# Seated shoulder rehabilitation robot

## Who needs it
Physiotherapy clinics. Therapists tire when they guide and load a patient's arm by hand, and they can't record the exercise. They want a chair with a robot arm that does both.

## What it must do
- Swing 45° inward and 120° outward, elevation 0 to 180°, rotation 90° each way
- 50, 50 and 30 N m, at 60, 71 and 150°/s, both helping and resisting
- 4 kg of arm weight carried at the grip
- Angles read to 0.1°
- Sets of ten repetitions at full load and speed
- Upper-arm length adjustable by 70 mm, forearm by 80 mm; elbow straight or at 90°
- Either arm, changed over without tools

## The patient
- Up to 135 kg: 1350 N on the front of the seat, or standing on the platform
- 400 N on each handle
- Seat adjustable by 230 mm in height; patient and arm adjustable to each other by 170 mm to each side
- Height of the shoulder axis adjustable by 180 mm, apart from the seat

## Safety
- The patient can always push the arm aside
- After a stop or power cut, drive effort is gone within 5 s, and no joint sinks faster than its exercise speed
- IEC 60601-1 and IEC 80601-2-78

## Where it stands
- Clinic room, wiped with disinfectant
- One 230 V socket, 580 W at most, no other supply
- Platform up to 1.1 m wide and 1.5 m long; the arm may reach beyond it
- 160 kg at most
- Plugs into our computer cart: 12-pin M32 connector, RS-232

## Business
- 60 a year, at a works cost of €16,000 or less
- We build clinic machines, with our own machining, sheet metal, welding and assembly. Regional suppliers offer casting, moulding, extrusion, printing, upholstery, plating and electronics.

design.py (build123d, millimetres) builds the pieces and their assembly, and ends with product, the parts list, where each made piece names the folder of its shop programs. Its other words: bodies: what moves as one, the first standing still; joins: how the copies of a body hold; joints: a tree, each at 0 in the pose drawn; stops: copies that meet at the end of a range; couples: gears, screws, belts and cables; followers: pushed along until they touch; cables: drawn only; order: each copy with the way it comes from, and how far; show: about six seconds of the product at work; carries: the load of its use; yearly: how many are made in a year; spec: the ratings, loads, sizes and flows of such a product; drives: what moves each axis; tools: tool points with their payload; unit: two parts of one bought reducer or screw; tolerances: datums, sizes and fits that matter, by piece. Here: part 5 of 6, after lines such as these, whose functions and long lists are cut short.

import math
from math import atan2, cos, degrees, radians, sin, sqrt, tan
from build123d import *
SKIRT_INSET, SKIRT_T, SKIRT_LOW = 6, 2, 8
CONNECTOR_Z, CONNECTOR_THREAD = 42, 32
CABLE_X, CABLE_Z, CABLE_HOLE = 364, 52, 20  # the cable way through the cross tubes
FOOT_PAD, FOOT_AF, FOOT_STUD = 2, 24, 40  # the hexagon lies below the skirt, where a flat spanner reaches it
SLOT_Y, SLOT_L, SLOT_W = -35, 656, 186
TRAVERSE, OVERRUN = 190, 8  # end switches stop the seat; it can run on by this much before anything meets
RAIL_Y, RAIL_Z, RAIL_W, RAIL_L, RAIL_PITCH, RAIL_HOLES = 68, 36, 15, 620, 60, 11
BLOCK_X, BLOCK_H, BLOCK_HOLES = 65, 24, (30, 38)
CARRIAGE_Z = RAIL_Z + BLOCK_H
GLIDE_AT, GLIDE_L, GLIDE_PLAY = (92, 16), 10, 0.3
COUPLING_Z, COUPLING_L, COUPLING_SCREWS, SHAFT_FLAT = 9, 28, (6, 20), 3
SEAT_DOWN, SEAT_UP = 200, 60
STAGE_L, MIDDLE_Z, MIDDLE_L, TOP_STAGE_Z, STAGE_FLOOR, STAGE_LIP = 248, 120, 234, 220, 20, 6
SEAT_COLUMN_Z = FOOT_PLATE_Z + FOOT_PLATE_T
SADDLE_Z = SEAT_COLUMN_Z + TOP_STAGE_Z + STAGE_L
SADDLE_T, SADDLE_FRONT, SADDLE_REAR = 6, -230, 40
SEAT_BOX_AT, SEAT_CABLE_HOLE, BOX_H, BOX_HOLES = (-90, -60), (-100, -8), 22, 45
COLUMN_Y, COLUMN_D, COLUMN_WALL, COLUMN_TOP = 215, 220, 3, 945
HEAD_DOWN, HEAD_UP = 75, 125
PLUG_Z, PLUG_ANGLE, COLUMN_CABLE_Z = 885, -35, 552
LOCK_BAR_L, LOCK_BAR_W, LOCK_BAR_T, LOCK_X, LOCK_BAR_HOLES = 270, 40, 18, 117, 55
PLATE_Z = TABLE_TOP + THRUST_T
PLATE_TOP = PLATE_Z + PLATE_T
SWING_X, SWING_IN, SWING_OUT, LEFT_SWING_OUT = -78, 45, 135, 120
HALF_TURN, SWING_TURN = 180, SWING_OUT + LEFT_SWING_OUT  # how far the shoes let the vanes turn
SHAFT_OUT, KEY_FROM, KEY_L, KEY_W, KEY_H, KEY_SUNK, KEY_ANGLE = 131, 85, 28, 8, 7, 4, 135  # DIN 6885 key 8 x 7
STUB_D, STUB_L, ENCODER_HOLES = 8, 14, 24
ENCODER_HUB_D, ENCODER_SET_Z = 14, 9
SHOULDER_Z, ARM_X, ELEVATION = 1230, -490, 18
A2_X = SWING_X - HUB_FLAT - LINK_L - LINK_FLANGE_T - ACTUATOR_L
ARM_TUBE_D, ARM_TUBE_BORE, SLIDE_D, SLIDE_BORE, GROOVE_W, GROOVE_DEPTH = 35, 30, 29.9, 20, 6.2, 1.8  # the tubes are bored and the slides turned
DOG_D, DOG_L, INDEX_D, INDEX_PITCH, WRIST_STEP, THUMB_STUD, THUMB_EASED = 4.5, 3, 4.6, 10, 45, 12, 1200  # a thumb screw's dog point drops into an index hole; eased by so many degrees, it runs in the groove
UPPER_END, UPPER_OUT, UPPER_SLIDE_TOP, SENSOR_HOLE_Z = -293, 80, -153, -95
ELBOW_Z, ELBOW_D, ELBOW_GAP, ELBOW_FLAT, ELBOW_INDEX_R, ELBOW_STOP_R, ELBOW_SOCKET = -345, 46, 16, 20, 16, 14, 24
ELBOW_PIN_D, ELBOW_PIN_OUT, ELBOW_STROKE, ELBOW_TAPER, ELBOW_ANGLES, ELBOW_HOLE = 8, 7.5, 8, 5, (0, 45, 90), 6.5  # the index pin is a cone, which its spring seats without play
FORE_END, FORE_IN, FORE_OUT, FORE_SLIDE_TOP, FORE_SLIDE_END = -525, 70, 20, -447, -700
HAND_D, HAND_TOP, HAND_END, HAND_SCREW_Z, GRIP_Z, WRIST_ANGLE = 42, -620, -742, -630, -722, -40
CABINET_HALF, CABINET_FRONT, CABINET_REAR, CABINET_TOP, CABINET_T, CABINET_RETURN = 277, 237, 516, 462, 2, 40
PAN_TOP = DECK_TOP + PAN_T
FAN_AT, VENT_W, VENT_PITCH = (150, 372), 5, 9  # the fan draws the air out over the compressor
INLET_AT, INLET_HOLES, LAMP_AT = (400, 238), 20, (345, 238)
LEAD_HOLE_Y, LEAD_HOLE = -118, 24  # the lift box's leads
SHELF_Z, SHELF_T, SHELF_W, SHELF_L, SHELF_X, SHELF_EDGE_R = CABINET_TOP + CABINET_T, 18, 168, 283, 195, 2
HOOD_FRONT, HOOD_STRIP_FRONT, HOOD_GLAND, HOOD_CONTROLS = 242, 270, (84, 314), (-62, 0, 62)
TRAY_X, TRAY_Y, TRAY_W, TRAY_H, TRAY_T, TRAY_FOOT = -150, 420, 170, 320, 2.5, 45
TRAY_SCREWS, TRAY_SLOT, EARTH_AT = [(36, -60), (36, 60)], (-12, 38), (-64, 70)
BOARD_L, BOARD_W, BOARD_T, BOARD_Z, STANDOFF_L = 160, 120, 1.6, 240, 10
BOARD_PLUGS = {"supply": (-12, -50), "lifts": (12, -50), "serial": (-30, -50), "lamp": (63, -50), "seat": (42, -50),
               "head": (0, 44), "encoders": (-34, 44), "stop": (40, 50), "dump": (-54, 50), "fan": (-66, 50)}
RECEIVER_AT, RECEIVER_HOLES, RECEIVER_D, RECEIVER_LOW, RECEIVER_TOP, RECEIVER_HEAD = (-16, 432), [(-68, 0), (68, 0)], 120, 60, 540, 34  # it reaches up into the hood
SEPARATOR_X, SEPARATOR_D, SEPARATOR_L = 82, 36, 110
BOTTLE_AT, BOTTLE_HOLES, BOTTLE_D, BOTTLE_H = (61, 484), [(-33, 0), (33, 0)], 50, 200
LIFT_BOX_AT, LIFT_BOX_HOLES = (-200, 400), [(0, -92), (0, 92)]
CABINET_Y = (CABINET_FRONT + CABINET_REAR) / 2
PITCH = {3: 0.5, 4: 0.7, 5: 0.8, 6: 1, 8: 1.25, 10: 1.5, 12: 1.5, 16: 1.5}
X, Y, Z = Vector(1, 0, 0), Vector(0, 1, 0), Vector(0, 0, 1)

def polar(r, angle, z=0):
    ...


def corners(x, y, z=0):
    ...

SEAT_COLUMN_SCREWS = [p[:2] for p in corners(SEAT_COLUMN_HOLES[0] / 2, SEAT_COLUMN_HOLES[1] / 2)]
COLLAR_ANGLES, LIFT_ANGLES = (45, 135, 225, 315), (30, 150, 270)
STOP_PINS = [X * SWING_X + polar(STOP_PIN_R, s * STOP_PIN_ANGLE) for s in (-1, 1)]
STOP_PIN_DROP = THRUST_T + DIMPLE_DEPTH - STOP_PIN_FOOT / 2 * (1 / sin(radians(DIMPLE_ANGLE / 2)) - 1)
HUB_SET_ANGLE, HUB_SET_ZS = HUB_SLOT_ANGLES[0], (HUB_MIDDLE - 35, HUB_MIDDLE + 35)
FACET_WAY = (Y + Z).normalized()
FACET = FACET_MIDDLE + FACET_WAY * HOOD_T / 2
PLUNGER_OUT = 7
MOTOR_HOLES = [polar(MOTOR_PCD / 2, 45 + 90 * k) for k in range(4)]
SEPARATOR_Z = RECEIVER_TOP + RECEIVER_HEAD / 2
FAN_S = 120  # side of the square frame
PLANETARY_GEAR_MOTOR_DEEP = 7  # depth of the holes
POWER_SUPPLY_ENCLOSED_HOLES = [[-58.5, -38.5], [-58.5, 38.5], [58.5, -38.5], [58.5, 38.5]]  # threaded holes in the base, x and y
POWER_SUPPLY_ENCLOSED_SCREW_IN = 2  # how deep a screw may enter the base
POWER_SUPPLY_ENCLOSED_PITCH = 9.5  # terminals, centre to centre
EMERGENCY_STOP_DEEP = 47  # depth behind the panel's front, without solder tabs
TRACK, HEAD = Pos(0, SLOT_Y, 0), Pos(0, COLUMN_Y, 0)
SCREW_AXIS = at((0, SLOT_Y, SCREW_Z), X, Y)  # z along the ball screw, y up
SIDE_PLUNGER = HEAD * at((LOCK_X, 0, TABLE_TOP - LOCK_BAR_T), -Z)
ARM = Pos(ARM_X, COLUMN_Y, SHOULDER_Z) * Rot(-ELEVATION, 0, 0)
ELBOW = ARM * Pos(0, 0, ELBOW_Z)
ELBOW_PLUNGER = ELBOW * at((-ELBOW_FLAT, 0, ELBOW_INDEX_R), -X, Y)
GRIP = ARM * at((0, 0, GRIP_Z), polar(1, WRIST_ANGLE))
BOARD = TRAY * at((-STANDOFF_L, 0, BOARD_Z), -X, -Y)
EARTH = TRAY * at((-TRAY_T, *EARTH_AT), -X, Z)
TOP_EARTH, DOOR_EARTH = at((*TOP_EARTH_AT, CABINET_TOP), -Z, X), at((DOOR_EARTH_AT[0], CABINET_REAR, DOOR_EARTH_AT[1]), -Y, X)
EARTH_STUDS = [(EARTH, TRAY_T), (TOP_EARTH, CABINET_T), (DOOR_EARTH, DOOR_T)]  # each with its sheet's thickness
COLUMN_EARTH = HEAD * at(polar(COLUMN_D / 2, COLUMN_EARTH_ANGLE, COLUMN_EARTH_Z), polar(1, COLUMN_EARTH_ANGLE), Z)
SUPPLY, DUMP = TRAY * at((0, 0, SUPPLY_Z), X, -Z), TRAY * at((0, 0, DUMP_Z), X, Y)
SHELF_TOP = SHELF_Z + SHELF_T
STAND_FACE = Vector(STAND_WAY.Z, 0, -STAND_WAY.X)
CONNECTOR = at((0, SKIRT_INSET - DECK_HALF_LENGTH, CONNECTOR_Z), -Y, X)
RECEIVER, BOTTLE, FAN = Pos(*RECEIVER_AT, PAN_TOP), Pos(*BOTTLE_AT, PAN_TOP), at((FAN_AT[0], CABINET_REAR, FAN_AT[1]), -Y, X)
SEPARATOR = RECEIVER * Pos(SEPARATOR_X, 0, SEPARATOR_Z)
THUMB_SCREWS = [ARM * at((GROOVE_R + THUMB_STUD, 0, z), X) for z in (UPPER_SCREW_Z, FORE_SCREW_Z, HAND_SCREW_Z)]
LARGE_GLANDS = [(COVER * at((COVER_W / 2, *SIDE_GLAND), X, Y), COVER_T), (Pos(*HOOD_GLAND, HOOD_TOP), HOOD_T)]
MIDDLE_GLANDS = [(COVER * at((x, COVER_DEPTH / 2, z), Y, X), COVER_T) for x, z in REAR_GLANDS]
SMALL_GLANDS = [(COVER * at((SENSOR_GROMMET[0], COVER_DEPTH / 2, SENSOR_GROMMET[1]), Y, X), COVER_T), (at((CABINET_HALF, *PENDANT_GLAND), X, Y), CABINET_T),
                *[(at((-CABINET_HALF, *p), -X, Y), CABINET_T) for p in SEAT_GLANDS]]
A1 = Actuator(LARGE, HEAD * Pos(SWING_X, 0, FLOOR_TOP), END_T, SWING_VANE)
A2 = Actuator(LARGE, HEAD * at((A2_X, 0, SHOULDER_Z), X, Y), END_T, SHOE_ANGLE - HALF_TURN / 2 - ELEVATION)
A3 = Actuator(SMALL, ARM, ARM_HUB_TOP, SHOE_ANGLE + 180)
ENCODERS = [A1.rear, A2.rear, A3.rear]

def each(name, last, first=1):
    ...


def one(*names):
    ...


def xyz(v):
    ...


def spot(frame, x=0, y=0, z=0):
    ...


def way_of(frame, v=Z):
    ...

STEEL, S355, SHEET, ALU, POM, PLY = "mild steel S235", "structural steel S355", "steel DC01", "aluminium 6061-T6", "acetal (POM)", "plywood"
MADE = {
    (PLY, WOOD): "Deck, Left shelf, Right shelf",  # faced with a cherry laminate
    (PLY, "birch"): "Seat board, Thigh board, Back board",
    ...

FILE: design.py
# Set screws, and the fixed screws of the traverse, the head and the arm, go in with a medium threadlocker; the glides with one for plastics.
STANDARD = {
    "ISO4762 M3x4": "Supply screw", "ISO4762 M3x8": "Encoder screw, Board screw", "ISO4762 M3x12": "Valve screw", "ISO4762 M3x14": "Motor screw", "ISO4762 M3x25": "Bleed valve screw",
    "ISO4762 M4x12": "End switch screw", "ISO4762 M4x16": "Rail screw", "ISO4762 M4x25": "Box screw", "ISO4762 M4x30": "Dump valve screw", "ISO4762 M4x45": "Cap screw", "ISO4762 M4x65": "Arm hub screw",
    "ISO4762 M5x8": "Wiper screw", "ISO4762 M5x12": "Hood screw", "ISO4762 M5x20": "Nut screw", "ISO4762 M5x25": "End plate screw", "ISO4762 M5x30": "Riser screw", "ISO4762 M5x35": "Flange screw", "ISO4762 M5x45": "Pedestal screw",
    "ISO4762 M6x20": "Cushion screw, Post screw", "ISO4762 M6x35": "Lift pin, Guide screw", "ISO4762 M6x40": "Socket screw", "ISO4762 M6x50": "Hub screw", "ISO4762 M6x70": "Neck screw",
    "ISO4762 M8x16": "Saddle screw", "ISO4762 M8x25": "Lock bar screw", "ISO4762 M8x140": "Head bolt", "ISO4762 M10x20": "Column screw", "ISO4762 M10x40": "Swivel screw",
    "ISO7380 M3x8": "Inlet screw", "ISO7380 M4x6": "Door screw, Column earth screw", "ISO7380 M4x8": "Wall screw, Head block screw", "ISO7380 M4x10": "Cover screw, Earth screw", "ISO7380 M4x35": "Fan screw",
    "ISO7380 M5x12": "Gauge screw", "ISO7089 M5": "Gauge washer", "ISO7380 M6x12": "Apron screw", "ISO7380 M6x14": "Handle screw", "ISO7380 M6x20": "Collar screw, Bed screw", "ISO7380 M8x20": "Fascia screw",
    "ISO10642 M4x16": "Manifold screw", "ISO10642 M4x20": "Guide ring screw", "ISO10642 M4x50": "Slot cover screw", "ISO10642 M5x16": "Block screw, Turntable screw, Sector screw", "ISO10642 M5x35": "Floor screw",
    "ISO10642 M6x20": "Nut block screw, Link screw", "ISO10642 M8x20": "Foot plate screw",
    "ISO4026 M3x3": "Encoder set screw", "ISO4026 M4x5": "Coupling screw", "ISO4026 M8x16": "Hub set screw", "WOOD 4x16": "Deck screw, Pan screw", "TAPPING 4.2x16": "Shelf screw, Top screw",
    "TAPPING 4.2x19": "Tray screw", "TAPPING 4.2x25": "Air unit screw", "CLINCH M3": "Inlet nut", "CLINCH M4": "Clinch nut, Pan nut, Door nut", "ISO4032 M4": "Earth nut, Fan nut",
    "ISO7040 M6": "Lift pin nut", "DIN466 M8": "Marker nut", "STANDOFF M3x10": "Standoff",
    "ISO2338 3x12": "Small vane pin", "ISO2338 3x16": "Large vane pin", "ISO2338 4x12": "Pedestal dowel, Housing dowel, Shoe dowel, Floor dowel",
    "ISO2338 6x20": "Side stop pin, Head dowel", "ISO2338 6x35": "Socket pin", "ISO2338 6x40": "Fork pin", "ISO2338 10x40": "Elbow pin", "ISO2338 5x32": "Elbow stop pin",
    "ORING 22.5x1.5": "Large O-ring", "ORING 17.5x1.5": "Hub O-ring", "ORING 9.5x1.5": "Top O-ring", "ORING 99x1.5": "Large face ring", "ORING 64x1": "Small face ring",
    "BEARING 6001": "Top bearing outer, Top bearing inner", "BEARING 6201": "Screw bearing outer, Screw bearing inner", "BEARING 6805": "Large bearing outer, Large bearing inner",
    "BEARING 6004": "Hub bearing outer, Hub bearing inner"}
BRIGHT_SCREWS = ("Fascia screw", "Flange screw", "Cap screw", "Riser screw", "Wiper screw", "Head block screw")


def thread(male, d, start, end, x=0, y=0, pitch=None):
    return {"male": male, "d": d, "pitch": pitch or PITCH.get(d, 1.5), "from": [x, y, start], "to": [x, y, end]}


def unit(name, material, finish, grams, *threads, **more):
    return {"bought": name, "material": material, "finish": finish, "grams": grams, **({"threads": list(threads)} if threads else {}), **more}


def knob(name, grams, m, stud):
    return unit(name, "PA6 with a steel stud", "black plastic", grams, thread(True, m, 0, -stud))


RAIL_SET, SCREW_SET = "profile rail and carriage 15, flanged, 620 long, 11.4 kN", "ball screw and nut 16 x 5, thread 451 long, 13.5 kN"
GEAR_MOTOR, HEAD_ACTUATOR = "planetary gear motor 36 mm, 24 V, 110 rpm, 1.5 N m", "electric linear actuator with end switches, 24 V, 1500 N, 6 mm/s, stroke 200"
SEAT_COLUMN = "three-stage lifting column with telescopic lead screw, motor, brake and end switches, 24 V 100 W, 2000 N, stroke 260"
FOOT, POWER_SUPPLY = "levelling foot M10 x 40 with hexagon base 24, rubber pad and locking patch, 200 kg", "enclosed power supply 24 V 150 W, 6.5 A, 159 x 97 x 30"
STOP_SET, FAN_SET = "emergency stop button 22 mm, 40 mm head, twist release, 2 NC", "axial fan 120 x 25, 24 V 4 W, 135 m3/h"
SIDE_LOCK, ELBOW_LOCK = "index plunger with rest position, M12x1.5 x 18, pin 6", "index plunger M16x1.5 x 12, hardened taper pin 8"
MARKER = "round knob 70 with a bright eye, M8x25 stud"
ENCODER, INLET_SET, BUTTON_GRIP = "hollow-shaft absolute encoder, 12 bit SSI, 5 V, bore 8", "IEC appliance inlet with lit switch and fuse, C14, 10 A, screwed", "rubber grip with push button, 24 V, bore 18"
BOUGHT = {
    "Foot stud": unit(FOOT, "zinc steel", "zinc steel", 48, thread(True, 10, SKIRT_LOW, SKIRT_LOW + FOOT_STUD)),
    "Foot base": unit(FOOT, "rubber", "black rubber", 1),
    "Base connector": unit("bulkhead connector M32 for the cart's hose, 12 pins", "PA6", "black plastic", 45, thread(True, 32, 0, -14)),
    "Connector nut": unit("lock nut M32x1.5", "PA6", "black plastic", 6, thread(False, 32, 0, 6)),
    "Step stool": unit("step stool 370 x 240 x 130", "PP", "white plastic", 520),
    "Hand switch": unit("hand-held patient stop switch with coiled cord and clip groove, 24 V, 2 NC", "ABS", "black plastic", 90),
    "Switch clip": unit("spring clip for a 34 mm groove, 20 wide, 0.6 thick, screw hole 6.6", "spring steel", "zinc steel", 8),
    "Rail": unit(RAIL_SET, "bearing steel", "ground steel", 900),
    "Rail block": unit(RAIL_SET, "bearing steel", "ground steel", 170, *[thread(False, 5, BLOCK_H, BLOCK_H - 8.9, x, y) for x, y, _ in corners(BLOCK_HOLES[0] / 2, BLOCK_HOLES[1] / 2)]),
    "Ball screw": unit(SCREW_SET, "bearing steel", "ground steel", 685),
    "Ball nut": unit(SCREW_SET, "bearing steel", "ground steel", 200),
    "Traverse gearbox": unit(GEAR_MOTOR, "steel and zinc", "steel", 181.7, *[thread(False, 3, 0, -PLANETARY_GEAR_MOTOR_DEEP, p.X, p.Y) for p in MOTOR_HOLES]),
    "Traverse motor": unit(GEAR_MOTOR, "zinc steel", "grey zinc steel", 215),
    "Traverse motor shaft": unit(GEAR_MOTOR, "steel C45", "steel", 11),
    "Coupling": unit("flexible beam coupling with set screws, 8 to 8 mm, 4 N m", "aluminium", "aluminium", 15, *[{"male": False, "d": 4, "pitch": PITCH[4], "from": [9, 0, z], "to": [4, 0, z]} for z in COUPLING_SCREWS]),
    "Wiper": unit("brush wiper 150 long, in an aluminium holder", "aluminium", "aluminium", 45),
    "End switch": unit("inductive proximity switch, 24 V, PNP, NC, senses at 2 mm", "PBT", "#e07020 plastic", 18),
    "Junction box": unit("passive junction box with twelve keyed sockets, 24 V 4 A", "PBT", "#e0c020 plastic", 70),
    "Strain sensor": unit("bonded strain sensor 8 mm with amplifier, 5 V", "stainless steel", "steel", 3),
    "Earth terminal": unit("earth ring terminal M4 with toothed washer", "brass", "tin", 1),
    "Guide sleeve": unit("spacer sleeve 6.3 x 10 x 26", "steel", "zinc steel", 10),
    "Cover spacer": unit("spacer sleeve 4.3 x 8 x 34", "steel", "zinc steel", 10),
    "Seat column base": unit(SEAT_COLUMN, "aluminium", "aluminium", 4600, *[thread(False, 8, 0, STAGE_FLOOR, x, y) for x, y in SEAT_COLUMN_SCREWS]),
    "Seat column middle": unit(SEAT_COLUMN, "aluminium", "aluminium", 1800),
    "Seat column top": unit(SEAT_COLUMN, "aluminium", "aluminium", 1900, *[thread(False, 8, STAGE_L, STAGE_L - 16, x, y) for x, y in SEAT_COLUMN_SCREWS]),
    "Tee nut": unit("tee nut M6 x 9", "steel", "zinc steel", 4, thread(False, 6, -7.7, 1.3)),
    "Thigh knob": knob("three-lobe knob 60, M6x20 stud", 40, 6, 20),
    "Seat knob": knob("star knob 32 with long hub, M6x12 stud", 18, 6, 12),
    "Marker knob": knob(MARKER, 88, 8, 25),
    "Marker knob eye": unit(MARKER, "aluminium", "aluminium", 2),
    "Side clamp knob": knob("star knob 36, M6x25 stud", 20, 6, 25),
    "Neck knob": knob("star knob 25, M6x25 stud", 12, 6, 25),
    "Thumb screw": knob("knurled thumb screw 18, M6x12 with dog point 4.5", 6, 6, THUMB_STUD),
    "Handle grip": unit(BUTTON_GRIP, "rubber", "black rubber", 110),
    "Handle button": unit(BUTTON_GRIP, "PC", "#f0401c plastic", 3),
    "Hand grip": unit("rubber hand grip 32 x 80, bore 16", "rubber", "black rubber", 50),
    **{f"{name} bush": unit(f"rubber cable bush {size}", "rubber", "black rubber", grams)
       for name, size, grams in (("Tube", "20 x 40", 6), ("Saddle", "24 x 6", 2), ("Handle", "12 x 13", 1), ("Column", "16 x 3", 1), ("Pan", "36 x 21", 7), ("Shelf", "24 x 20", 4))},
    "Hole plug": unit("snap-in hole plug 25", "LDPE", "black plastic", 4),
    "Lift actuator": unit(HEAD_ACTUATOR, "aluminium and zinc", "aluminium", 822),
    "Lift rod": unit(HEAD_ACTUATOR, "stainless steel", "chrome", 398),
    "Side plunger": unit(SIDE_LOCK, "steel", "blackened steel", 18, thread(True, 12, 0, -LOCK_BAR_T)),
    "Side plunger pin": unit(SIDE_LOCK, "steel with a PA6 knob", "black plastic", 20),
    "Elbow plunger": unit(ELBOW_LOCK, "steel", "blackened steel", 23, thread(True, 16, 0, ELBOW_GAP / 2 - ELBOW_FLAT)),
    "Elbow plunger pin": unit(ELBOW_LOCK, "steel with a PA6 knob", "black plastic", 21),
    "Swing buffer": unit("polyurethane buffer pad 16 x 8 x 6, 95 Shore A", "polyurethane rubber", "black rubber", 1),
    "Cable clip": unit("self-adhesive cable clip 14, for 3 mm", "PA6", "black plastic", 1),
    "Direction valve": unit("pneumatic solenoid valve 5/3, 24 V DC 1 W, two coils, open middle, 200 l/min", "aluminium", "aluminium", 85),
    "Holding valve": unit("pneumatic solenoid valve 5/3, 24 V DC 1 W, two coils, closed middle, 200 l/min", "aluminium", "aluminium", 85),
    "Bleed valve": unit("pneumatic solenoid valve 2/2 with needle throttle, 24 V DC 1 W, normally open, 10 bar", "aluminium", "aluminium", 30),
    "Pressure regulator": unit("proportional pressure regulator with sensor, 24 V 3 W, 0 to 9 bar, 0 to 5 V, 150 l/min in and out", "aluminium", "#d8d8d0 plastic", 150),
    "Air nipple": unit("straight push-in nipple M8, 6 mm tube, 10 bar", "brass", "nickel", 9, thread(True, 8, 0, -6)),
    "Air elbow": unit("push-in banjo elbow with one-way throttle, M5, 4 mm tube, 10 bar", "brass", "black plastic", 7, thread(True, 5, 0, -4)),
    "Check valve": unit("throttle check valve with knob, M5, 4 mm tube, 10 bar", "aluminium", "chrome", 65, thread(True, 5, 0, -4)),
    "Large gland": unit("conduit gland M20x1.5", "PA6", "black plastic", 10, thread(True, 20, 0, -8)),
    "Large gland nut": unit("lock nut M20x1.5", "PA6", "black plastic", 2, thread(False, 20, 0, 5)),
    "Middle gland": unit("conduit gland M16x1.5", "PA6", "black plastic", 7, thread(True, 16, 0, -8)),
    "Middle gland nut": unit("lock nut M16x1.5", "PA6", "black plastic", 2, thread(False, 16, 0, 5)),
    "Cap gland": unit("conduit gland M16x1.5, short", "PA6", "black plastic", 5, thread(True, 16, 0, -5)),
    "Small gland": unit("cable gland M12x1.5", "PA6", "black plastic", 4, thread(True, 12, 0, -8)),
    "Small nut": unit("lock nut M12x1.5", "PA6", "black plastic", 1, thread(False, 12, 0, 5)),
    "Large circlip": unit("external circlip 25 x 1.2, DIN 471", "spring steel", "blackened steel", 2, flexible=True),
    "Small circlip": unit("external circlip 12 x 1, DIN 471", "spring steel", "blackened steel", 0.5, flexible=True),
    "Key": unit("parallel key 8 x 7 x 28, DIN 6885 A", "steel C45", "steel", 11),
    "Slide key": unit("parallel key 6 x 4 x 25, DIN 6885 A", "steel C45", "steel", 4),
    "Glide": unit("acetal set screw M12x1.5 x 10, flat end", POM, "white plastic", 1.4, thread(True, 12, 0, -GLIDE_L)),
    "Encoder": unit(ENCODER, "PBT", "black plastic", 22),
    "Encoder hub": unit(ENCODER, "aluminium", "aluminium", 3, {"male": False, "d": 3, "pitch": PITCH[3], "from": [ENCODER_HUB_D / 2, 0, ENCODER_SET_Z], "to": [STUB_D / 2, 0, ENCODER_SET_Z]}),
    "Compressor": unit("oil-free twin piston compressor 230 V 400 W, 10 bar, with thermal cut-out and rubber mounts", "aluminium", "aluminium", 5200),
    "Receiver": unit("air receiver 5 l, 11 bar, with check valve, relief valve, pressure switch and automatic drain", "steel", "#2c5aa0 paint", 3200,
                     {"male": False, "d": 12, "pitch": PITCH[12], "from": [20, 0, SEPARATOR_Z], "to": [10, 0, SEPARATOR_Z]}),
    "Water separator": unit("water separator with 5 micron filter and automatic drain, 10 bar, on a nipple M12x1.5", "aluminium", "aluminium", 190,
                            {"male": True, "d": 12, "pitch": PITCH[12], "from": [20 - SEPARATOR_X, 0, 0], "to": [12 - SEPARATOR_X, 0, 0]}),
    "Condensate bottle": unit("vented condensate bottle 0.3 l in a screwed holder", "HDPE", "white plastic", 60),
    "Fan": unit(FAN_SET, "PBT", "black plastic", 110),
    "Fan rotor": unit(FAN_SET, "PBT", "black plastic", 45),
    "Power supply": unit(POWER_SUPPLY, "aluminium", "aluminium", 480, *[thread(False, 3, 0, POWER_SUPPLY_ENCLOSED_SCREW_IN, x, y) for x, y in POWER_SUPPLY_ENCLOSED_HOLES]),
    "Terminal cover": unit(POWER_SUPPLY, "pc", "clear", 2),
    "Dump valve": unit("pneumatic solenoid valve 3/2, G1/8, 24 V DC 3 W, vents at rest", "aluminium", "aluminium", 130),
    "Mains inlet": unit(INLET_SET, "PA6 V0", "black plastic", 25),
    "Mains rocker": unit(INLET_SET, "PC", "#f0401c plastic", 2),
    "Ready lamp": unit("signal lamp 12 mm, green, 24 V", "PC", "#20c060 plastic", 6, thread(True, 12, 0, -12)),
    "Lift box": unit("control box for three actuators, 24 V 5 A, each channel with its own current limit and end switch inputs", "ABS", "black plastic", 450),
    "Pendant": unit("hand control with six keys and coiled cord", "ABS", "black plastic", 140),
    "Pressure gauge": unit("panel pressure gauge 50 mm, 10 bar, back entry", "steel", "chrome", 90, thread(True, 22, 0, -12)),
    "Supply regulator": unit("pressure regulator for 6 mm tube, panel thread M22x1.5, 0.8 MPa", "aluminium", "aluminium", 180, thread(True, 22, 0, 12)),
    "Stop button": unit(STOP_SET, "pa6", "black plastic", 14, thread(True, 22, -13, -0.5)),
    "Stop button head": unit(STOP_SET, "pa6", "red plastic", 14),
    "Stop button nut": unit(STOP_SET, "pa6", "grey plastic", 4, thread(False, 22, -8, -2)),
    "Stop button contacts": unit(STOP_SET, "pa6", "grey plastic", 28),
    "Panel nut": unit("panel nut M22x1.5", "brass", "nickel", 8, thread(False, 22, 0, 6))}
PIECES = {**{name: {"folder": name.lower().replace(" ", "_"), "material": material, "finish": finish} for (material, finish), names in MADE.items() for name in names.split(", ")},
          **{name: {"bought": size, **({"finish": "zinc steel"} if name in BRIGHT_SCREWS else {})} for size, names in STANDARD.items() for name in names.split(", ")}, **BOUGHT}
VANES, VANE_LIPS, VANE_PINS = [each(f"Large {name}", 2 * n) + each(f"Small {name}", n) for name, n in (("vane", 1), ("vane lip", 1), ("vane pin", 2))]
SHOES, SHOE_LIPS = one("Swing shoe", "Elevation shoe", "Rotation shoe"), each("Large shoe lip", 2) + one("Small shoe lip")
HOUSINGS, ROTORS, FACE_RINGS = [each(f"Large {name}", 2 * n) + each(f"Small {name}", n) for name, n in (("housing", 1), ("rotor", 1), ("face ring", 2))]


def share(name, k, count=2):
    """The k-th actuator's copies of a piece."""
    return each(name, count * k, count * (k - 1) + 1)


def vane_set(k):
    return [ROTORS[k - 1], VANES[k - 1], VANE_LIPS[k - 1], *VANE_PINS[2 * k - 2:2 * k], *share("Stop pad", k), f"Encoder hub-{k}", f"Encoder set screw-{k}"]


def shoe_set(k):
    return [HOUSINGS[k - 1], SHOES[k - 1], SHOE_LIPS[k - 1], *FACE_RINGS[2 * k - 2:2 * k], *share("Housing dowel", k, 4), *share("Shoe dowel", k, 4), f"Encoder-{k}", *share("Encoder screw", k)]


def stator(k):
    return shoe_set(k) + [f"Front plate-{k}", f"Rear plate-{k}"] + share("Large bearing outer", k) + share("End plate screw", k, 4)


def rotor(k):
    return vane_set(k) + [f"Key-{k}"] + [copy for name in ("Large O-ring", "Large drum seal", "Large bearing inner", "Large circlip") for copy in share(name, k)]


BODIES = {
    "base": one("Deck"),
    "ball screw": one("Ball screw", "Coupling", "Traverse motor shaft") + each("Screw bearing inner", 2) + each("Coupling screw", 2),
    "carriage": one("Ball nut", "Nut block", "Carriage", "Foot plate", "Seat column base") + each("Rail block", 4) + each("Nut screw", 4) + each("Block screw", 16) + each("Nut block screw", 4)
    + each("Glide", 4) + each("Riser", 2) + each("Riser screw", 8) + each("Foot plate screw", 4) + each("Wiper", 2) + each("Wiper screw", 6),
    "middle stage": one("Seat column middle"),
    "seat": one("Seat column top", "Saddle", "Apron", "Seat plate", "Back plate", "Thigh knob", "Shoulder gauge", "Marker knob", "Marker knob eye", "Marker nut", "Left handle", "Right handle", "Switch clip", "Hand switch",
                *[f"{pad} {layer}" for pad in ("Seat", "Thigh", "Back") for layer in ("board", "foam", "cover")])
    + ["Junction box-2", "Saddle bush-1"] + each("Box screw", 4, 3) + each("Saddle screw", 4) + each("Tee nut", 11) + each("Cushion screw", 10) + each("Handle screw", 4)
    + [c for name in ("Saddle rib", "Handle bush", "Seat knob", "Apron screw", "Gauge washer", "Gauge screw", "Handle flange", "Handle grip", "Handle button") for c in each(name, 2)],
    "lift": one("Lift tube", "Lift rod", "Rod socket", "Turntable", "Lock bar", "Side plunger", "Side clamp knob", "Side stop pin", "Thrust washer", "Swivel post", "Swivel screw")
    + ["Post foot-2", "Lift pin-2", "Lift pin nut-2"] + each("Turntable screw", 3) + each("Socket screw", 2) + each("Lock bar screw", 2),
    "side pin": one("Side plunger pin"),
    "head": one("Head plate", "Fascia", "Head block", "Head floor", "Cover arch", "Cover front", "Cover rear", "Manifold", "Direction valve", "Air nipple", "Junction box", "Large gland", "Large gland nut", "Small gland", "Small nut")
    + stator(1) + ["Large bearing outer-5"] + each("Head bolt", 4) + each("Head dowel", 4) + each("Floor dowel", 2) + each("Cover screw", 4) + each("Floor screw", 4) + each("Pressure regulator", 3) + each("Valve screw", 12) + each("Bleed valve screw", 4)
    + [c for name in ("Holding valve", "Bleed valve", "Fascia screw", "Head block screw", "Manifold screw", "Box screw", "Middle gland", "Middle gland nut", "Air elbow") for c in each(name, 2)],
    "right stop": ["Swing stop pin-1"],
    "left stop": ["Swing stop pin-2"],
    "link": one("Hub", "Stop sector", "Link", "Link flange", "Check valve") + rotor(1) + stator(2) + ["Large bearing inner-5", "Air elbow-5"]
    + each("Sector screw", 3) + each("Swing buffer", 2) + each("Hub set screw", 2) + each("Hub screw", 4) + each("Link screw", 4) + each("Flange screw", 4),
    "shoulder": one("Neck", "Shoulder sleeve", "Neck knob", "Arm hub", "Top plate", "Hub bearing outer", "Top bearing outer", "Red cap", "Cap gland", "Cable clip") + rotor(2) + shoe_set(3)
    + each("Neck screw", 4) + each("Arm hub screw", 4) + each("Cap screw", 4) + each("Air elbow", 4, 3),
    "upper arm": one("Small drum seal", "Journal seal", "Slide key", "Hub O-ring", "Top O-ring", "Hub bearing inner", "Top bearing inner", "Small circlip", "Tube socket", "Upper tube", "Strain sensor", "Socket pin", "Tube clamp")
    + vane_set(3),
    "upper screw": ["Thumb screw-1"],
    "elbow fork": one("Upper slide", "Elbow fork", "Fork pin", "Elbow pin", "Elbow stop pin", "Elbow plunger"),
    "elbow pin": one("Elbow plunger pin"),
    "forearm": one("Elbow tongue", "Forearm tube") + ["Tube clamp-2", "Slide key-2"],
    "forearm screw": ["Thumb screw-2"],
    "forearm slide": one("Forearm slide"),
    "hand": one("Hand piece", "Grip bar") + each("Hand grip", 2),
    "wrist screw": ["Thumb screw-3"]}


def joined(how, a, *others):
    return [[a, b, how] for b in others]


def pairs(how, first, second):
    return [[a, b, how] for a, b in zip(first, second)]


JOINS = [
    # MIG welds
    *[j for tube in each("Long tube", 2) for j in joined("weld", tube, *each("Cross tube", 4), *each("Rail beam", 2))],
    *pairs("weld", each("Long tube", 2), each("Side skirt", 2)),
    *[j for end in one("Front skirt", "Rear skirt") for j in joined("weld", end, *each("Side skirt", 2))],
    *pairs("weld", each("Rail beam", 2), each("Cross tube", 3, 2)), *joined("weld", "Saddle-1", *each("Saddle rib", 2)),
    *[j for ledge in each("Ledge", 2) for j in joined("weld", ledge, "Cross tube-3", "Cross tube-4")],
    *pairs("weld", each("Foot tab", 6), ["Cross tube-1"] * 2 + ["Cross tube-4"] * 2 + ["Long tube-2", "Long tube-1"]),
    *pairs("weld", each("Deck tab", 6), ["Long tube-2"] * 2 + ["Long tube-1"] * 2 + ["Cross tube-1", "Cross tube-4"]),
    ["Column-1", "Column foot-1", "weld"], ["Post-1", "Post foot-1", "weld"], ["Rod socket-1", "Post foot-2", "weld"],
    *joined("weld", "Seat plate-1", "Apron-1", "Back plate-1"), *joined("weld", "Cabinet top-1", "Left wall-1", "Right wall-1"),
    # TIG welds, ground flush
    *joined("weld", "Cover arch-1", "Cover front-1", "Cover rear-1"), *joined("weld", "Hood back-1", *each("Hood side", 2)), *pairs("weld", each("Hood bar", 2), each("Hood side", 2)),
    *pairs("weld", one("Left handle", "Right handle"), each("Handle flange", 2)),
    # The foam is glued to its board; the cover is stretched over it and stapled
    *[j for pad in ("Seat", "Thigh", "Back") for j in joined("glue", f"{pad} board-1", f"{pad} foam-1", f"{pad} cover-1")],
    # Tee nuts hold by their prongs, clinch nuts and standoffs by their swaged collars, rubber grips and bushes by their stretch
    *pairs("press", each("Tee nut", 11), ["Seat board-1"] * 4 + ["Thigh board-1"] * 3 + ["Back board-1"] * 4),
    *pairs("press", each("Handle grip", 2), one("Left handle", "Right handle")), *joined("press", "Grip bar-1", *each("Hand grip", 2)), ["Grip bar-1", "Hand piece-1", "glue"],
    ["Hole plug-1", "Column-1", "snap"], *joined("press", "Tray-1", *each("Standoff", 6), *each("Clinch nut", 2)),
    *joined("press", "Cabinet pan-1", *each("Pan nut", 4)), *joined("press", "Right wall-1", *each("Door nut", 3), *each("Inlet nut", 2)), *joined("press", "Left wall-1", *each("Door nut", 6, 4)),
    *pairs("glue", each("Slide key", 2), one("Upper tube", "Forearm tube")),
    *pairs("press", each("Tube bush", 6), each("Cross tube", 4) + each("Cross tube", 4, 3)), *joined("press", "Saddle-1", "Saddle bush-1", *each("Handle bush", 2)),
    *pairs("press", one("Column bush", "Pan bush", "Shelf bush"), one("Column", "Cabinet pan", "Right shelf")),
    # Outer rings and pins are pressed in; inner rings are a push fit, held by a shoulder or a circlip
    *pairs("press", each("Screw bearing outer", 2), each("Bearing block", 2)), *joined("press", "Ball screw-1", *each("Screw bearing inner", 2)),
    ["Side stop pin-1", "Turntable-1", "press"], ["Strain sensor-1", "Upper tube-1", "glue"],
    *pairs("press", each("Large bearing outer", 5), ["Front plate-1", "Rear plate-1", "Front plate-2", "Rear plate-2", "Head plate-1"]),
    *pairs("press", each("Large bearing inner", 4), ["Large rotor-1"] * 2 + ["Large rotor-2"] * 2),  # the fifth, in the head plate, is a sliding fit under the hub
    ["Hub bearing outer-1", "Arm hub-1", "press"], ["Top bearing outer-1", "Top plate-1", "press"], *joined("press", "Small rotor-1", "Hub bearing inner-1", "Top bearing inner-1"),
    *joined("press", "Drive bed-1", *each("Pedestal dowel", 6)), *joined("press", "Head block-1", *each("Head dowel", 4)), *joined("press", "Head floor-1", *each("Floor dowel", 2)),
    *[j for k in (1, 2, 3) for j in (*joined("press", ROTORS[k - 1], VANES[k - 1], *VANE_PINS[2 * k - 2:2 * k]), *joined("glue", VANES[k - 1], *share("Stop pad", k)),
                                     *joined("press", HOUSINGS[k - 1], *share("Housing dowel", k, 4)), *joined("press", SHOES[k - 1], *share("Shoe dowel", k, 4)))],
    *joined("glue", "Stop sector-1", *each("Swing buffer", 2)), ["Cable clip-1", "Small housing-1", "glue"],
    ["Socket pin-1", "Small rotor-1", "press"], *joined("press", "Elbow fork-1", "Fork pin-1", "Elbow pin-1", "Elbow stop pin-1"),
    # bonded with a retaining compound
    ["Upper slide-1", "Elbow fork-1", "glue"], ["Upper tube-1", "Tube socket-1", "glue"], ["Tube clamp-1", "Upper tube-1", "glue"], *joined("glue", "Forearm tube-1", "Tube clamp-2", "Elbow tongue-1"),
    ["Step stool-1", "Deck-1", "rests"], ["Hand switch-1", "Switch clip-1", "snap"], ["Pendant-1", "Pendant stand-1", "rests"]]

ARM_UP, ARM_AHEAD = way_of(ARM), way_of(ARM, -Y)
GROOVE_PLAY = (GROOVE_W - DOG_D) / 2  # how far a slide goes past its last index hole


def joint(name, kind, on, moves, point, axis, span=None, **more):
    return {"name": name, "type": kind, "on": on, "moves": moves, "at": xyz(point), "axis": xyz(axis), **({"range": span} if span else {}), **more}


JOINTS = [
    joint("seat traverse", "slide", "base", "carriage", (0, SLOT_Y, CARRIAGE_Z), X, [-TRAVERSE, TRAVERSE]),
    joint("ball screw", "hinge", "base", "ball screw", SCREW_AXIS.position, X),
    joint("seat lift", "slide", "carriage", "seat", (0, SLOT_Y, SADDLE_Z), Z, [-SEAT_DOWN, SEAT_UP]),
    joint("middle stage", "slide", "carriage", "middle stage", (0, SLOT_Y, SEAT_COLUMN_Z + STAGE_L), Z, [-SEAT_DOWN / 2, SEAT_UP / 2]),
    joint("head lift", "slide", "base", "lift", (0, COLUMN_Y, COLUMN_TOP), Z, [-HEAD_DOWN, HEAD_UP]),
    joint("side pin", "slide", "lift", "side pin", SIDE_PLUNGER.position, -Z, [0, PLUNGER_OUT]),
    # For the left arm the head is turned round, with its conduit passing behind the column; the swing stop pins change over by themselves. The arm goes back on by the neck's
    # other keyway, and the upper slide is turned to its other grooves. The ranges below are the right arm's; the left arm's swing runs 45 degrees inward and 120 outward
    joint("side change", "hinge", "lift", "head", (0, COLUMN_Y, PLATE_Z), Z, [0, 180], after={"side pin": PLUNGER_OUT, "elevation": 90 - ELEVATION, "seat lift": -SEAT_DOWN}, holds_by=["Side plunger pin-1", "Head plate-1"]),
    joint("right stop", "slide", "head", "right stop", spot(HEAD, *STOP_PINS[0] + Z * PLATE_TOP), Z, [-STOP_PIN_DROP, 0]),
    joint("left stop", "slide", "head", "left stop", spot(HEAD, *STOP_PINS[1] + Z * PLATE_TOP), Z, [0, STOP_PIN_DROP]),
    joint("swing", "hinge", "head", "link", (SWING_X, COLUMN_Y, SHOULDER_Z), Z, [-SWING_OUT, SWING_IN]),
    joint("elevation", "hinge", "link", "shoulder", (A2_X, COLUMN_Y, SHOULDER_Z), -X, [-ELEVATION, HALF_TURN - ELEVATION]),
    joint("rotation", "hinge", "shoulder", "upper arm", ARM.position, ARM_UP, [-HALF_TURN / 2, HALF_TURN / 2]),
    *[joint(name, "screw", on, name, place.position, X, [0, THUMB_EASED], pitch=PITCH[6]) for name, on, place in zip(("upper screw", "forearm screw", "wrist screw"), ("upper arm", "forearm", "hand"), THUMB_SCREWS)],
    joint("upper arm length", "slide", "upper arm", "elbow fork", spot(ARM, z=UPPER_END), -ARM_UP, [0, UPPER_OUT + GROOVE_PLAY], after={"upper screw": THUMB_EASED}, holds_by=["Thumb screw-1", "Upper slide-1"]),
    joint("elbow pin", "slide", "elbow fork", "elbow pin", ELBOW_PLUNGER.position, -X, [0, ELBOW_STROKE]),
    joint("elbow", "hinge", "elbow fork", "forearm", ELBOW.position, -X, [0, ELBOW_ANGLES[-1]], after={"elbow pin": ELBOW_STROKE}, holds_by=["Elbow plunger pin-1", "Elbow tongue-1"]),
    joint("forearm length", "slide", "forearm", "forearm slide", spot(ARM, z=FORE_END), -ARM_UP, [-FORE_IN - GROOVE_PLAY, FORE_OUT + GROOVE_PLAY], after={"forearm screw": THUMB_EASED}, holds_by=["Thumb screw-2", "Forearm slide-1"]),
    joint("wrist", "hinge", "forearm slide", "hand", spot(ARM, z=HAND_SCREW_Z), ARM_UP, after={"wrist screw": THUMB_EASED}, holds_by=["Thumb screw-3", "Forearm slide-1"])]
ENDS = {  # what meets at the low end of a joint's range, and at the high end
    "side change": [("Side stop pin-1", "Head plate-1")] * 2,
    "swing": [("Stop pad-2", "Swing shoe-1"), ("Swing buffer-1", "Swing stop pin-1")],
    "elevation": [("Stop pad-3", "Elevation shoe-1"), ("Stop pad-4", "Elevation shoe-1")],
    "rotation": [("Stop pad-6", "Rotation shoe-1"), ("Stop pad-5", "Rotation shoe-1")],
    "upper arm length": [("Elbow fork-1", "Tube clamp-1"), ("Thumb screw-1", "Upper slide-1")],
    "elbow": [("Elbow stop pin-1", "Elbow tongue-1")] * 2,
    "forearm length": [("Thumb screw-2", "Forearm slide-1")] * 2}
STOPS = [{"joint": j["name"], "at": end, "between": list(between)} for j in JOINTS if j["name"] in ENDS for end, between in zip(j["range"], ENDS[j["name"]])]


# ---------------------------------------------------------------- order of assembly
def put(copies, way=None, travel=60, **more):
    step = {"put": copies if isinstance(copies, list) else [copies if copies[0] == "@" or copies[-1].isdigit() else f"{copies}-1"]}
    return {**step, **({"from": xyz(way), "travel": travel} if way is not None else {}), **more}


def group(name, steps, way=None, travel=60):
    return [{"group": name, "steps": steps}, put(f"@{name}", way, travel)]


def bearing(name, k=1):
    return [f"{name} bearing outer-{k}", f"{name} bearing inner-{k}"]


def around(name, angles, travel=40):
    return [put(f"{name}-{k + 1}", polar(1, angle), travel) for k, angle in enumerate(angles)]


def core_steps(a, k, rings, seals):
    """Shaft, vane, shoe and housing of the k-th actuator."""
    axis, out, aside = way_of(a.frame), way_of(a.vane, X), way_of(a.vane, Y)
    pads, shoe_pins, housing_pins = share("Stop pad", k), share("Shoe dowel", k, 4), share("Housing dowel", k, 4)
    return [put(ROTORS[k - 1]), put(rings[0], -axis, 160), put(rings[1], axis, 40), put(seals[0], -axis, 160), put(seals[1], axis, 40),
            *group(f"vane {k}", [put(VANES[k - 1]), put(pads[0], aside, 10), put(pads[1], -aside, 10), put(VANE_LIPS[k - 1], out, 40)], out, 30), put(VANE_PINS[2 * k - 2:2 * k], aside, 30),
            *group(f"shoe {k}", [put(SHOES[k - 1]), put(shoe_pins[:2], -axis, 15), put(shoe_pins[2:], axis, 15), put(SHOE_LIPS[k - 1], in_place="opened")], way_of(a.shoe, X), 30),
            *group(f"housing {k}", [put(HOUSINGS[k - 1]), put(housing_pins[:2], -axis, 15), put(housing_pins[2:], axis, 15)], axis, 150),
            put(FACE_RINGS[2 * k - 2], -axis, 160), put(FACE_RINGS[2 * k - 1], axis, 40)]

def encoder_steps(k, axis):
    return [put([f"Encoder-{k}", f"Encoder hub-{k}"], axis, 30), put(share("Encoder screw", k), axis, 20), put(f"Encoder set screw-{k}", way_of(ENCODERS[k - 1], X), 20)]


def large_steps(a, k):
    axis = way_of(a.frame)
    return [*core_steps(a, k, share("Large drum seal", k), share("Large O-ring", k)), put(f"Front plate-{k}", -axis, 160), put(f"Rear plate-{k}", axis, 40),
            put(share("End plate screw", k, 4), axis if k == 1 else -axis, 40), put(bearing("Large", 2 * k - 1), -axis, 150), put(bearing("Large", 2 * k), axis, 30),
            put(f"Large circlip-{2 * k - 1}", -axis, 150), put(f"Large circlip-{2 * k}", axis, 30), *encoder_steps(k, axis)]


def cushion_steps(pad, nuts, way):
    return [put(f"{pad} board"), put(nuts, way, 20), put(f"{pad} foam", way), put(f"{pad} cover", way, 80)]


def earth_steps(k):
    way = way_of(EARTH_STUDS[k - 1][0])
    return [put(f"Earth screw-{k}", -way, 20), put(f"Earth terminal-{k}", way, 20), put(f"Earth nut-{k}", way, 20)]


def gland_steps(name, nut_name, place):
    return [put(name, way_of(place), 40), put(nut_name, -way_of(place), 20)]


FRAME_STEPS = [put("Long tube-1"), put(each("Cross tube", 4), -X), put("Rail beam-1", -X), put("Rail beam-2", -X), put("Long tube-2", -X), put(each("Ledge", 2), Z),
               put(each("Foot tab", 6), Z), put(each("Deck tab", 6), Z), put("Side skirt-1", X), put("Side skirt-2", -X), put("Front skirt", -Y), put("Rear skirt", Y)]
DRIVE_STEPS = [put(one("Ball screw", "Ball nut")), put("Nut block", -X, 280), put(each("Nut screw", 4), X, 30), put(bearing("Screw", 1), -X), put(bearing("Screw", 2), X), put("Bearing block-1", -X), put("Bearing block-2", X),
               *group("motor", [put(one("Traverse gearbox", "Traverse motor", "Traverse motor shaft")), put("Coupling", X), put("Coupling screw-1", Y, 15), put("Motor bracket", X), put(each("Motor screw", 4), X, 30)], -X),
               put("Coupling screw-2", Y, 15)]
COLUMN_STEPS = [put("Column foot"), put("Column", Z), *group("lift drive", [
    put("Post foot-1"), put("Post", Z), put(one("Lift actuator", "Lift rod"), Z), put("Lift pin-1", Y), put("Lift pin nut-1", -Y, 20),
    *group("rod socket", [put("Post foot-2"), put("Rod socket", -Z)], Z), put("Lift pin-2", Y), put("Lift pin nut-2", -Y, 20)], Z, 920), put(each("Post screw", 2), -Z, 30)]
TRAY_STEPS = [put("Tray"), put(each("Standoff", 6), X, 20), put(each("Clinch nut", 2), -X, 20), put(one("Power supply", "Terminal cover"), X), put(each("Supply screw", 4), -X, 20),
              *earth_steps(1), put("Dump valve", X), put(each("Dump valve screw", 2), X, 40), put("Controller board", -X), put(each("Board screw", 6), -X, 20)]
HOOD_STEPS = [put("Hood back"), *group("right hood side", [put("Hood side-1"), put("Hood bar-1", X)], -X), *group("left hood side", [put("Hood side-2"), put("Hood bar-2", -X)], X),
              *gland_steps("Large gland-2", "Large gland nut-2", LARGE_GLANDS[1][0]), put("Pressure gauge", FACET_WAY), put("Panel nut-1", -FACET_WAY, 30),
              put(one("Stop button", "Stop button head"), FACET_WAY), put("Stop button nut", -FACET_WAY, 30), put("Stop button contacts", -FACET_WAY, 30),
              put("Supply regulator", -FACET_WAY, 45), put("Panel nut-2", FACET_WAY, 50)]
CABINET_STEPS = [put("Cabinet top"), put(one("Left wall", "Right wall"), -Z), put(each("Door nut", 6), -Y, 20), put(each("Inlet nut", 2), X, 20), *earth_steps(2),
                 *group("hood", HOOD_STEPS, Z), put(each("Hood screw", 4), -Z, 20), put(one("Left shelf", "Right shelf"), Z), put(each("Shelf screw", 8), -Z, 20),
                 put(["Ready lamp-1", "Small gland-3", "Small gland-4"], -X, 40), {"put": each("Small nut", 5, 3), "path": [[40, 0, 0], [0, 0, -250]]},
                 put("Small gland-2", X, 40), {"put": ["Small nut-2"], "path": [[-40, 0, 0], [0, 0, -350]]}]
LINK_STEPS = [put("Link"), put("Link flange", -X), put(each("Link screw", 4), -X, 30), *group("A2", large_steps(A2, 2), -X), put(each("Flange screw", 4), X, 40),
              put("Air elbow-5", Y, 20), put("Check valve", Z, 20), put("Key-2", ARM_UP, 20),
              *group("hub", [put("Hub"), *group("sector", [put("Stop sector"), put(each("Swing buffer", 2), Z, 20)], -Z, 20), put(each("Sector screw", 3), -Z, 20)], X), put(each("Hub screw", 4), X, 70)]
BLOCK_STEPS = [put("Head block"), put(each("Head dowel", 2), -Z, 20), put(each("Head dowel", 4, 3), Z, 20)]
FLOOR_STEPS = [put("Head floor"), put(each("Floor dowel", 2), Z, 15), *group("A1", [*large_steps(A1, 1), put("Air elbow-1", X, 20), put("Air elbow-2", Y, 20)], Z, 150), put(each("Floor screw", 4), -Z, 40), put("Key-1", way_of(A1.rotor, polar(1, KEY_ANGLE)), 20),
               *group("valves", [put("Manifold"), put("Air nipple", X, 20), put(each("Holding valve", 2) + one("Direction valve") + each("Pressure regulator", 3), Z), put(each("Valve screw", 12), Z, 20),
                                 put(each("Bleed valve", 2), -Y, 20), put(each("Bleed valve screw", 4), -Y, 30)], Z), put(each("Manifold screw", 2), -Z, 20),
               put("Junction box-1", Z), put(each("Box screw", 2), Z, 40)]
COVER_STEPS = [put("Cover arch"), put("Cover front", -Y), put("Cover rear", Y), *gland_steps("Large gland-1", "Large gland nut-1", LARGE_GLANDS[0][0]),
               *[step for k in (1, 2) for step in gland_steps(f"Middle gland-{k}", f"Middle gland nut-{k}", MIDDLE_GLANDS[k - 1][0])], *gland_steps("Small gland-1", "Small nut-1", SMALL_GLANDS[0][0])]
ELBOW_STEPS = [put("Elbow fork"), put("Upper slide", ARM_UP), put("Fork pin", ARM_AHEAD), put("Elbow tongue", -ARM_UP), put("Elbow pin", -X), put("Elbow stop pin", -X), put(one("Elbow plunger", "Elbow plunger pin"), -X, 30),
               put("Forearm tube", -ARM_UP), put("Slide key-2", -ARM_AHEAD, 20), put("Tube clamp-2", -ARM_UP), put("Forearm slide", -ARM_UP, 100), put("Thumb screw-2", X, 20),
               *group("hand piece", [put("Hand piece"), put("Grip bar", way_of(GRIP), 130), put("Hand grip-1", way_of(GRIP), 90), put("Hand grip-2", -way_of(GRIP), 90)], -ARM_UP, 100), put("Thumb screw-3", X, 20)]
ARM_STEPS = [*core_steps(A3, 3, one("Journal seal", "Small drum seal"), one("Hub O-ring", "Top O-ring")), put("Arm hub", -ARM_UP, 130), put(each("Arm hub screw", 4), -ARM_UP, 80), put(bearing("Hub"), -ARM_UP, 80),
             put("Top plate", ARM_UP, 40), put(bearing("Top"), ARM_UP, 30), put("Small circlip", ARM_UP, 30), *encoder_steps(3, ARM_UP), put("Red cap", ARM_UP, 40), put(each("Cap screw", 4), ARM_UP), put("Cap gland", ARM_UP, 20),
             put("Air elbow-3", X, 20), put("Air elbow-4", -ARM_AHEAD, 20), put("Cable clip", -X, 20), put("Neck", X), put("Shoulder sleeve", X), put(each("Neck screw", 4), X, 160),
             put("Tube socket", -ARM_UP), put("Upper tube", -ARM_UP), put("Socket pin", ARM_AHEAD), put("Strain sensor", -X, 20), put("Slide key-1", -ARM_AHEAD, 20), put("Tube clamp-1", -ARM_UP), *group("elbow", ELBOW_STEPS, -ARM_UP, 160), put("Thumb screw-1", X, 20)]
SEAT_STEPS = [put("Seat plate"), put("Apron", -Z), put("Back plate", Y), *group("seat cushion", cushion_steps("Seat", each("Tee nut", 4), Z), Z), *group("thigh cushion", cushion_steps("Thigh", each("Tee nut", 7, 5), Z), Z),
              put(each("Cushion screw", 6), -Z, 30), put("Thigh knob", -Z, 30), *group("back cushion", cushion_steps("Back", each("Tee nut", 11, 8), -Y), -Y), put(each("Cushion screw", 10, 7), Y, 30),
              put("Shoulder gauge", Y), put(each("Gauge washer", 2), Y, 20), put(each("Gauge screw", 2), Y, 20), put(one("Marker knob", "Marker knob eye"), -Y, 40), put("Marker nut", Y, 40)]
# Weldments are welded and coated before anything is fitted to them; tubes and cables are drawn in before each cover is closed
ORDER = [
    *group("platform", [
        *FRAME_STEPS, put(each("Tube bush", 6), Y, 50), *group("bed", [put("Drive bed"), put(each("Pedestal dowel", 6), Z, 20)], Z, 100), put(each("Bed screw", 10), Z, 30),
        *group("traverse drive", DRIVE_STEPS, Z, 100), put(each("Pedestal screw", 6), Z), put(each("End switch", 2), Z), put(each("End switch screw", 4), Z),
        put(each("Rail", 2), Z), put(each("Rail screw", 22), Z, 30),
        *[{"put": each("Rail block", k + 1, k), "path": [[s * (RAIL_L / 2 + 32 - BLOCK_X), 0, 0], [0, 0, 60]]} for k, s in ((1, -1), (3, 1))],
        *group("carriage", [put("Carriage"), put(each("Glide", 4), -Z, 20)], Z), put(each("Block screw", 16), Z, 30), put(each("Nut block screw", 4), Z, 30), put(each("Cover spacer", 4), Z), put("Slot cover", Z), put(each("Slot cover screw", 4), Z),
        *group("column", COLUMN_STEPS, Z), put(each("Column screw", 4), Z, 30), put(each("Foot stud", 6) + each("Foot base", 6), -Z, 70),
        *gland_steps("Base connector", "Connector nut", CONNECTOR), put("Deck", Z, 1100), put(each("Deck screw", 6), -Z, 30)]),
    put("Cabinet pan", Z), put(each("Pan nut", 2), X, 20), put(each("Pan nut", 4, 3), -X, 20), put("Earth terminal-4", way_of(COLUMN_EARTH), 20), put("Column earth screw", way_of(COLUMN_EARTH), 20),
    put(each("Pan screw", 4), Z, 30), put("Pan bush", Z, 30), put("Column bush", Y, 20), put(one("Compressor", "Condensate bottle"), Z),
    put(each("Air unit screw", 4) + each("Air unit screw", 8, 7), Z, 900), put("Receiver", Z), put(each("Air unit screw", 6, 5), Z, 900), put("Water separator", X, 120), *group("tray", TRAY_STEPS, Z), put(each("Tray screw", 2), Z, 25),
    put("Guide ring", Z, 200), *around("Guide ring screw", LIFT_ANGLES),
    *group("cabinet", CABINET_STEPS, Z, 1100), put(each("Wall screw", 2), -X, 20), put(each("Wall screw", 4, 3), X, 20), put(one("Mains inlet", "Mains rocker"), -X), put(each("Inlet screw", 2), -X, 20),
    put(one("Lift box", "Pendant stand"), Z), put(each("Top screw", 4), Z, 30), put("Shelf bush", Z, 30),
    put("Lift tube", Z, 500), put("Guide key", Y, 20), put("Column collar", Z, 230), *around("Collar screw", COLLAR_ANGLES), put("Guide sleeve", Y), put("Guide screw", Y),
    put("Hole plug", polar(1, PLUG_ANGLE), 20),
    put("Turntable", Z), *around("Turntable screw", LIFT_ANGLES), put(each("Socket screw", 2), Z),
    *group("lock bar", [put("Lock bar"), put(one("Side plunger", "Side plunger pin"), -Z, 40), put("Side clamp knob", -Z, 40)], Z, 80), put(each("Lock bar screw", 2), Z, 40),
    put("Side stop pin", Z, 30), put("Thrust washer", Z), *group("head plate", [put("Head plate"), put(each("Swing stop pin", 2), -Z, 50)], Z), put("Swivel post", Z), put("Swivel screw", Z), put("Fascia", -Y), put(each("Fascia screw", 2), -Y, 30), put(bearing("Large", 5), Z, 20),
    *group("link", LINK_STEPS, Z), *group("head block", BLOCK_STEPS, Z), put(each("Head block screw", 2), -Y, 20), *group("head floor", FLOOR_STEPS, Z, 150), put(each("Head bolt", 4), Z, 150), put(each("Hub set screw", 2), polar(1, HUB_SET_ANGLE), 30),
    *group("cover", COVER_STEPS, Z, 160), put(["Cover screw-1", "Cover screw-4"], X, 20), put(["Cover screw-2", "Cover screw-3"], -X, 20),
    *group("arm", ARM_STEPS, -X, 150), put("Neck knob", ARM_AHEAD, 40),
    put(each("Riser", 2), Z), *group("seat column", [put(one("Seat column base", "Seat column middle", "Seat column top")), put("Foot plate", -Z), put(each("Foot plate screw", 4), -Z, 30)], Z), put(each("Riser screw", 8), Z, 40),
    put(each("Wiper", 2), Z, 40), put(each("Wiper screw", 6), Z, 40),
    *group("saddle", [put("Saddle"), put(each("Saddle rib", 2), Z, 110)], Z), put(each("Saddle screw", 4), Z, 30), put("Saddle bush", Z, 20), put("Junction box-2", Z), put(each("Box screw", 4, 3), Z, 40), *group("seat", SEAT_STEPS, Z, 150), put("Switch clip", -X, 40), put(["Seat knob-1", "Apron screw-1"], -X, 30), put(["Seat knob-2", "Apron screw-2"], X, 30), put("Handle bush-1", -X, 20), put("Handle bush-2", X, 20),
    *[step for k, (side, way) in enumerate((("Left", X), ("Right", -X)), 1) for step in (
        *group(f"{side} handle", [put(f"Handle flange-{k}"), put(f"{side} handle", way), put([f"Handle grip-{k}", f"Handle button-{k}"], -Y, 160)], way, 40), put(each("Handle screw", 2 * k, 2 * k - 1), way, 20))],
    *group("door", [put("Door"), *earth_steps(3), put(one("Fan", "Fan rotor"), -Y, 30), put(each("Fan screw", 4), Y, 40), put(each("Fan nut", 4), -Y, 20)], Y), put(each("Door screw", 6), Y, 20), put("Pendant", STAND_FACE), put("Step stool", Z), {"put": ["Hand switch-1"], "path": [[-40, 0, 0], [0, 0, -140], [0, -700, 0]]}]


# ---------------------------------------------------------------- cables and air tubes
BEND = 3.2  # a bend's radius, in diameters
SHEATH, AIR, AIR_BLACK = "black rubber", "#2a6ad0 plastic", "black plastic"


def laid(d, points, body="base", frame=Pos()):
    """Straight runs between corners, each corner rounded."""
    points = [spot(frame, *p) for p in points]
    ways = [(b - a).normalized() for a, b in zip(points, points[1:])]
    stations = [(body, points[0], ways[0])]
    for corner, before, after in zip(points[1:], ways, ways[1:]):
        back = BEND * d * tan(radians(before.get_angle(after)) / 2)
        stations += [(body, corner - before * back, before), (body, corner + after * back, after)]
    return stations + [(body, points[-1], ways[-1])]


def hung(start, points, end):
    """A free loop from one station to another through (body, x, y, z)."""
    spots = [start[1], *[Vector(*p[1:]) for p in points], end[1]]
    return [start, *[(p[0], b, ((b - a).normalized() + (c - b).normalized()).normalized()) for p, a, b, c in zip(points, spots, spots[1:], spots[2:])], end]


def mouth(body, frame, z, out=1):
    return body, spot(frame, z=z), way_of(frame) * out


def shifted(stations, by):
    return [(body, point + Vector(by), way) for body, point, way in stations]


def cable(d, finish, *stretches):
    stations = [station for stretch in stretches for station in stretch]
    stations = [b for a, b in zip([None, *stations], stations) if not a or (a[1] - b[1]).length > 1]
    return {"d": d, "finish": finish, "through": [[body, xyz(point), xyz(way)] for body, point, way in stations]}


def lead(d, finish, *points, body="base", frame=Pos()):
    return cable(d, finish, laid(d, points, body, frame))


def plug(name, out=30, aside=0):
    """A lead's first two points, at its plug on the controller board."""
    x, y = BOARD_PLUGS[name]
    return [spot(BOARD, x + aside, y, BOARD_T + z) for z in (13, out)]


def up(point, z):
    return point[0], point[1], z


def terminal(k):
    """From the k-th terminal of the power supply down and through the tray: L, N, earth, 0 V, 0 V, 24 V, 24 V."""
    end = tuple(spot(SUPPLY, 74.3, -40.75 + POWER_SUPPLY_ENCLOSED_PITCH * k, 18.5))
    return [end, up(end, PAN_TOP + TRAY_SLOT[1]), (TRAY_X - 40, end[1], PAN_TOP + TRAY_SLOT[1])]


def lift_lead(k):
    """From the k-th socket of the lift box down through the shelf: five leads round a sixth."""
    x, y, _ = Vector(-SHELF_X, CABINET_Y + LEAD_HOLE_Y) + polar(7 * (k < 5), 72 * k + 90)
    return [(x, LIFT_BOX_AT[1] - 84, SHELF_TOP + 18 + 7 * k), (x, y, SHELF_TOP + 18 + 7 * k)]


def facet(x, depth):
    return tuple(FACET + X * x - FACET_WAY * depth)


INLET_BACK, UNDER_TOP = 30 - CABINET_HALF, CABINET_TOP - 20
AIR_HEAD_Z, AIR_HEAD_TOP = PAN_TOP + SEPARATOR_Z, PAN_TOP + RECEIVER_TOP + RECEIVER_HEAD
MAINS = [*[lead(2.5, colour, *terminal(k), up(terminal(k)[2], 230), (INLET_BACK, terminal(k)[2][1], 230)) for k, colour in ((0, "#6a3a1a plastic"), (1, "#2a4ad0 plastic"))],
         lead(2.5, "#b8c820 plastic", (INLET_BACK, 398, 230), (-200, 398, 230), spot(EARTH, 5.5, 0, 48), spot(EARTH, 5.5, 0, 1)),
         lead(2.5, "#b8c820 plastic", *terminal(2), spot(EARTH, -5.5, 0, 37), spot(EARTH, -5.5, 0, 1)),
         lead(2.5, "#b8c820 plastic", spot(EARTH, 0, 5.5, 1), spot(EARTH, 0, 5.5, 22), (-175, 322, 200), (-110, 326, 305), spot(COLUMN_EARTH, 5.5, 0, 25), spot(COLUMN_EARTH, 5.5, 0, 1)),
         lead(2.5, "#b8c820 plastic", spot(EARTH, 0, -5.5, 1), spot(EARTH, 0, -5.5, 28), (-181, 324, 210), (-181, 324, 430), spot(TOP_EARTH, -5.5, 0, 32), spot(TOP_EARTH, -5.5, 0, 1)),
         lead(2.5, "#b8c820 plastic", spot(TOP_EARTH, 5.5, 0, 1), spot(TOP_EARTH, 5.5, 0, 60), (-95, 370, 260), (-95, 440, 260), spot(DOOR_EARTH, -5.5, 0, 30), spot(DOOR_EARTH, -5.5, 0, 1)),
         lead(6, SHEATH, (INLET_BACK, 414, 244), (-225, 414, 244), (-225, 440, 446), (-75, 483, 446), (-75, 483, 700), (-26, 444, 700), (-26, 444, AIR_HEAD_TOP)),
         lead(6, SHEATH, (-16, 452, AIR_HEAD_Z), (-16, 484, AIR_HEAD_Z), (40, 484, AIR_HEAD_Z - 30), (40, 484, 400), (85, 430, 330), (85, 430, 167), (108, 430, 167))]
CABINET_AIR = [lead(6, "white plastic", (125, 470, 250), (98, 470, 250), (98, 445, 372), (42, 445, 372)),  # PTFE, for the hot air from the compressor
               lead(6, AIR, spot(SEPARATOR, z=RECEIVER_HEAD / 2), up(tuple(SEPARATOR.position), 700), (-41, 434, 700), facet(-41, 26), facet(-21, 26)),
               lead(4, AIR, facet(-21, 42), facet(HOOD_CONTROLS[0], 42), facet(HOOD_CONTROLS[0], 22)),
               lead(6, AIR, facet(21, 26), facet(41, 26), (41, 434, 722), (-74, 366, 690), (-74, 366, 432), (-139, 412, 432), (-139, 412, 370)),
               # the drains
               lead(4, AIR, spot(SEPARATOR, z=-SEPARATOR_L), spot(SEPARATOR, z=-SEPARATOR_L - 40), spot(BOTTLE, 5, -5, BOTTLE_H + 100), spot(BOTTLE, 5, -5, BOTTLE_H)),
               lead(4, AIR, spot(RECEIVER, 0, 12, 28), spot(RECEIVER, 0, 52, 28), spot(BOTTLE, -36, 6, 28), spot(BOTTLE, -36, 6, BOTTLE_H + 25), spot(BOTTLE, -6, 6, BOTTLE_H + 25), spot(BOTTLE, -6, 6, BOTTLE_H))]
CONTROL_LEADS = [*[lead(2.5, colour, *plug("supply", 28, aside), *terminal(k)[::-1]) for k, colour, aside in ((4, "black plastic", 2), (5, "#c02020 plastic", -2))],
                 lead(3, SHEATH, *plug("dump", 18), up(tuple(plug("dump", 18)[1]), 426), (-135, 488, 426), (-135, 488, 366)),
                 lead(2.5, SHEATH, *plug("fan", 24), up(tuple(plug("fan", 24)[1]), 434), (-120, 503, 434), (50, 503, FAN_AT[1]), (FAN_AT[0] - FAN_S / 2, 503, FAN_AT[1])),
                 lead(3, SHEATH, *plug("lamp", 40), (-202, *LAMP_AT), (24 - CABINET_HALF, *LAMP_AT)),
                 lead(5, SHEATH, *plug("stop", 24), up(tuple(plug("stop", 24)[1]), 423), (-100, 360, 423), (10, 360, 423), (64, 390, 423), facet(HOOD_CONTROLS[2], 80), facet(HOOD_CONTROLS[2], EMERGENCY_STOP_DEEP)),
                 lead(5, SHEATH, *lift_lead(0), up(lift_lead(0)[1], 330), *plug("lifts", 50)[::-1]),
                 lead(6, SHEATH, *plug("serial", 56), (-218, 450, 120), (-218, 322, 120), (-125, 322, 120), (-80, 392, 120), (66, 392, 120), (66, 392, CABLE_Z), (66, 434, CABLE_Z), (CABLE_X, 434, CABLE_Z),
                      (CABLE_X, -470, CABLE_Z), (0, -560, CONNECTOR_Z), spot(CONNECTOR, z=-14))]

SEAT_BOX_TOP = SADDLE_Z + SADDLE_T + BOX_H


def seat_lead(d, x):
    """Up through the saddle into the seat's junction box."""
    hole_x, hole_y = SEAT_CABLE_HOLE
    return laid(d, [(hole_x + x, hole_y, SADDLE_Z - 20), (hole_x + x, hole_y, SEAT_BOX_TOP + 30), (hole_x + x, SEAT_BOX_AT[1], SEAT_BOX_TOP + 30), (hole_x + x, SEAT_BOX_AT[1], SEAT_BOX_TOP)], "seat")
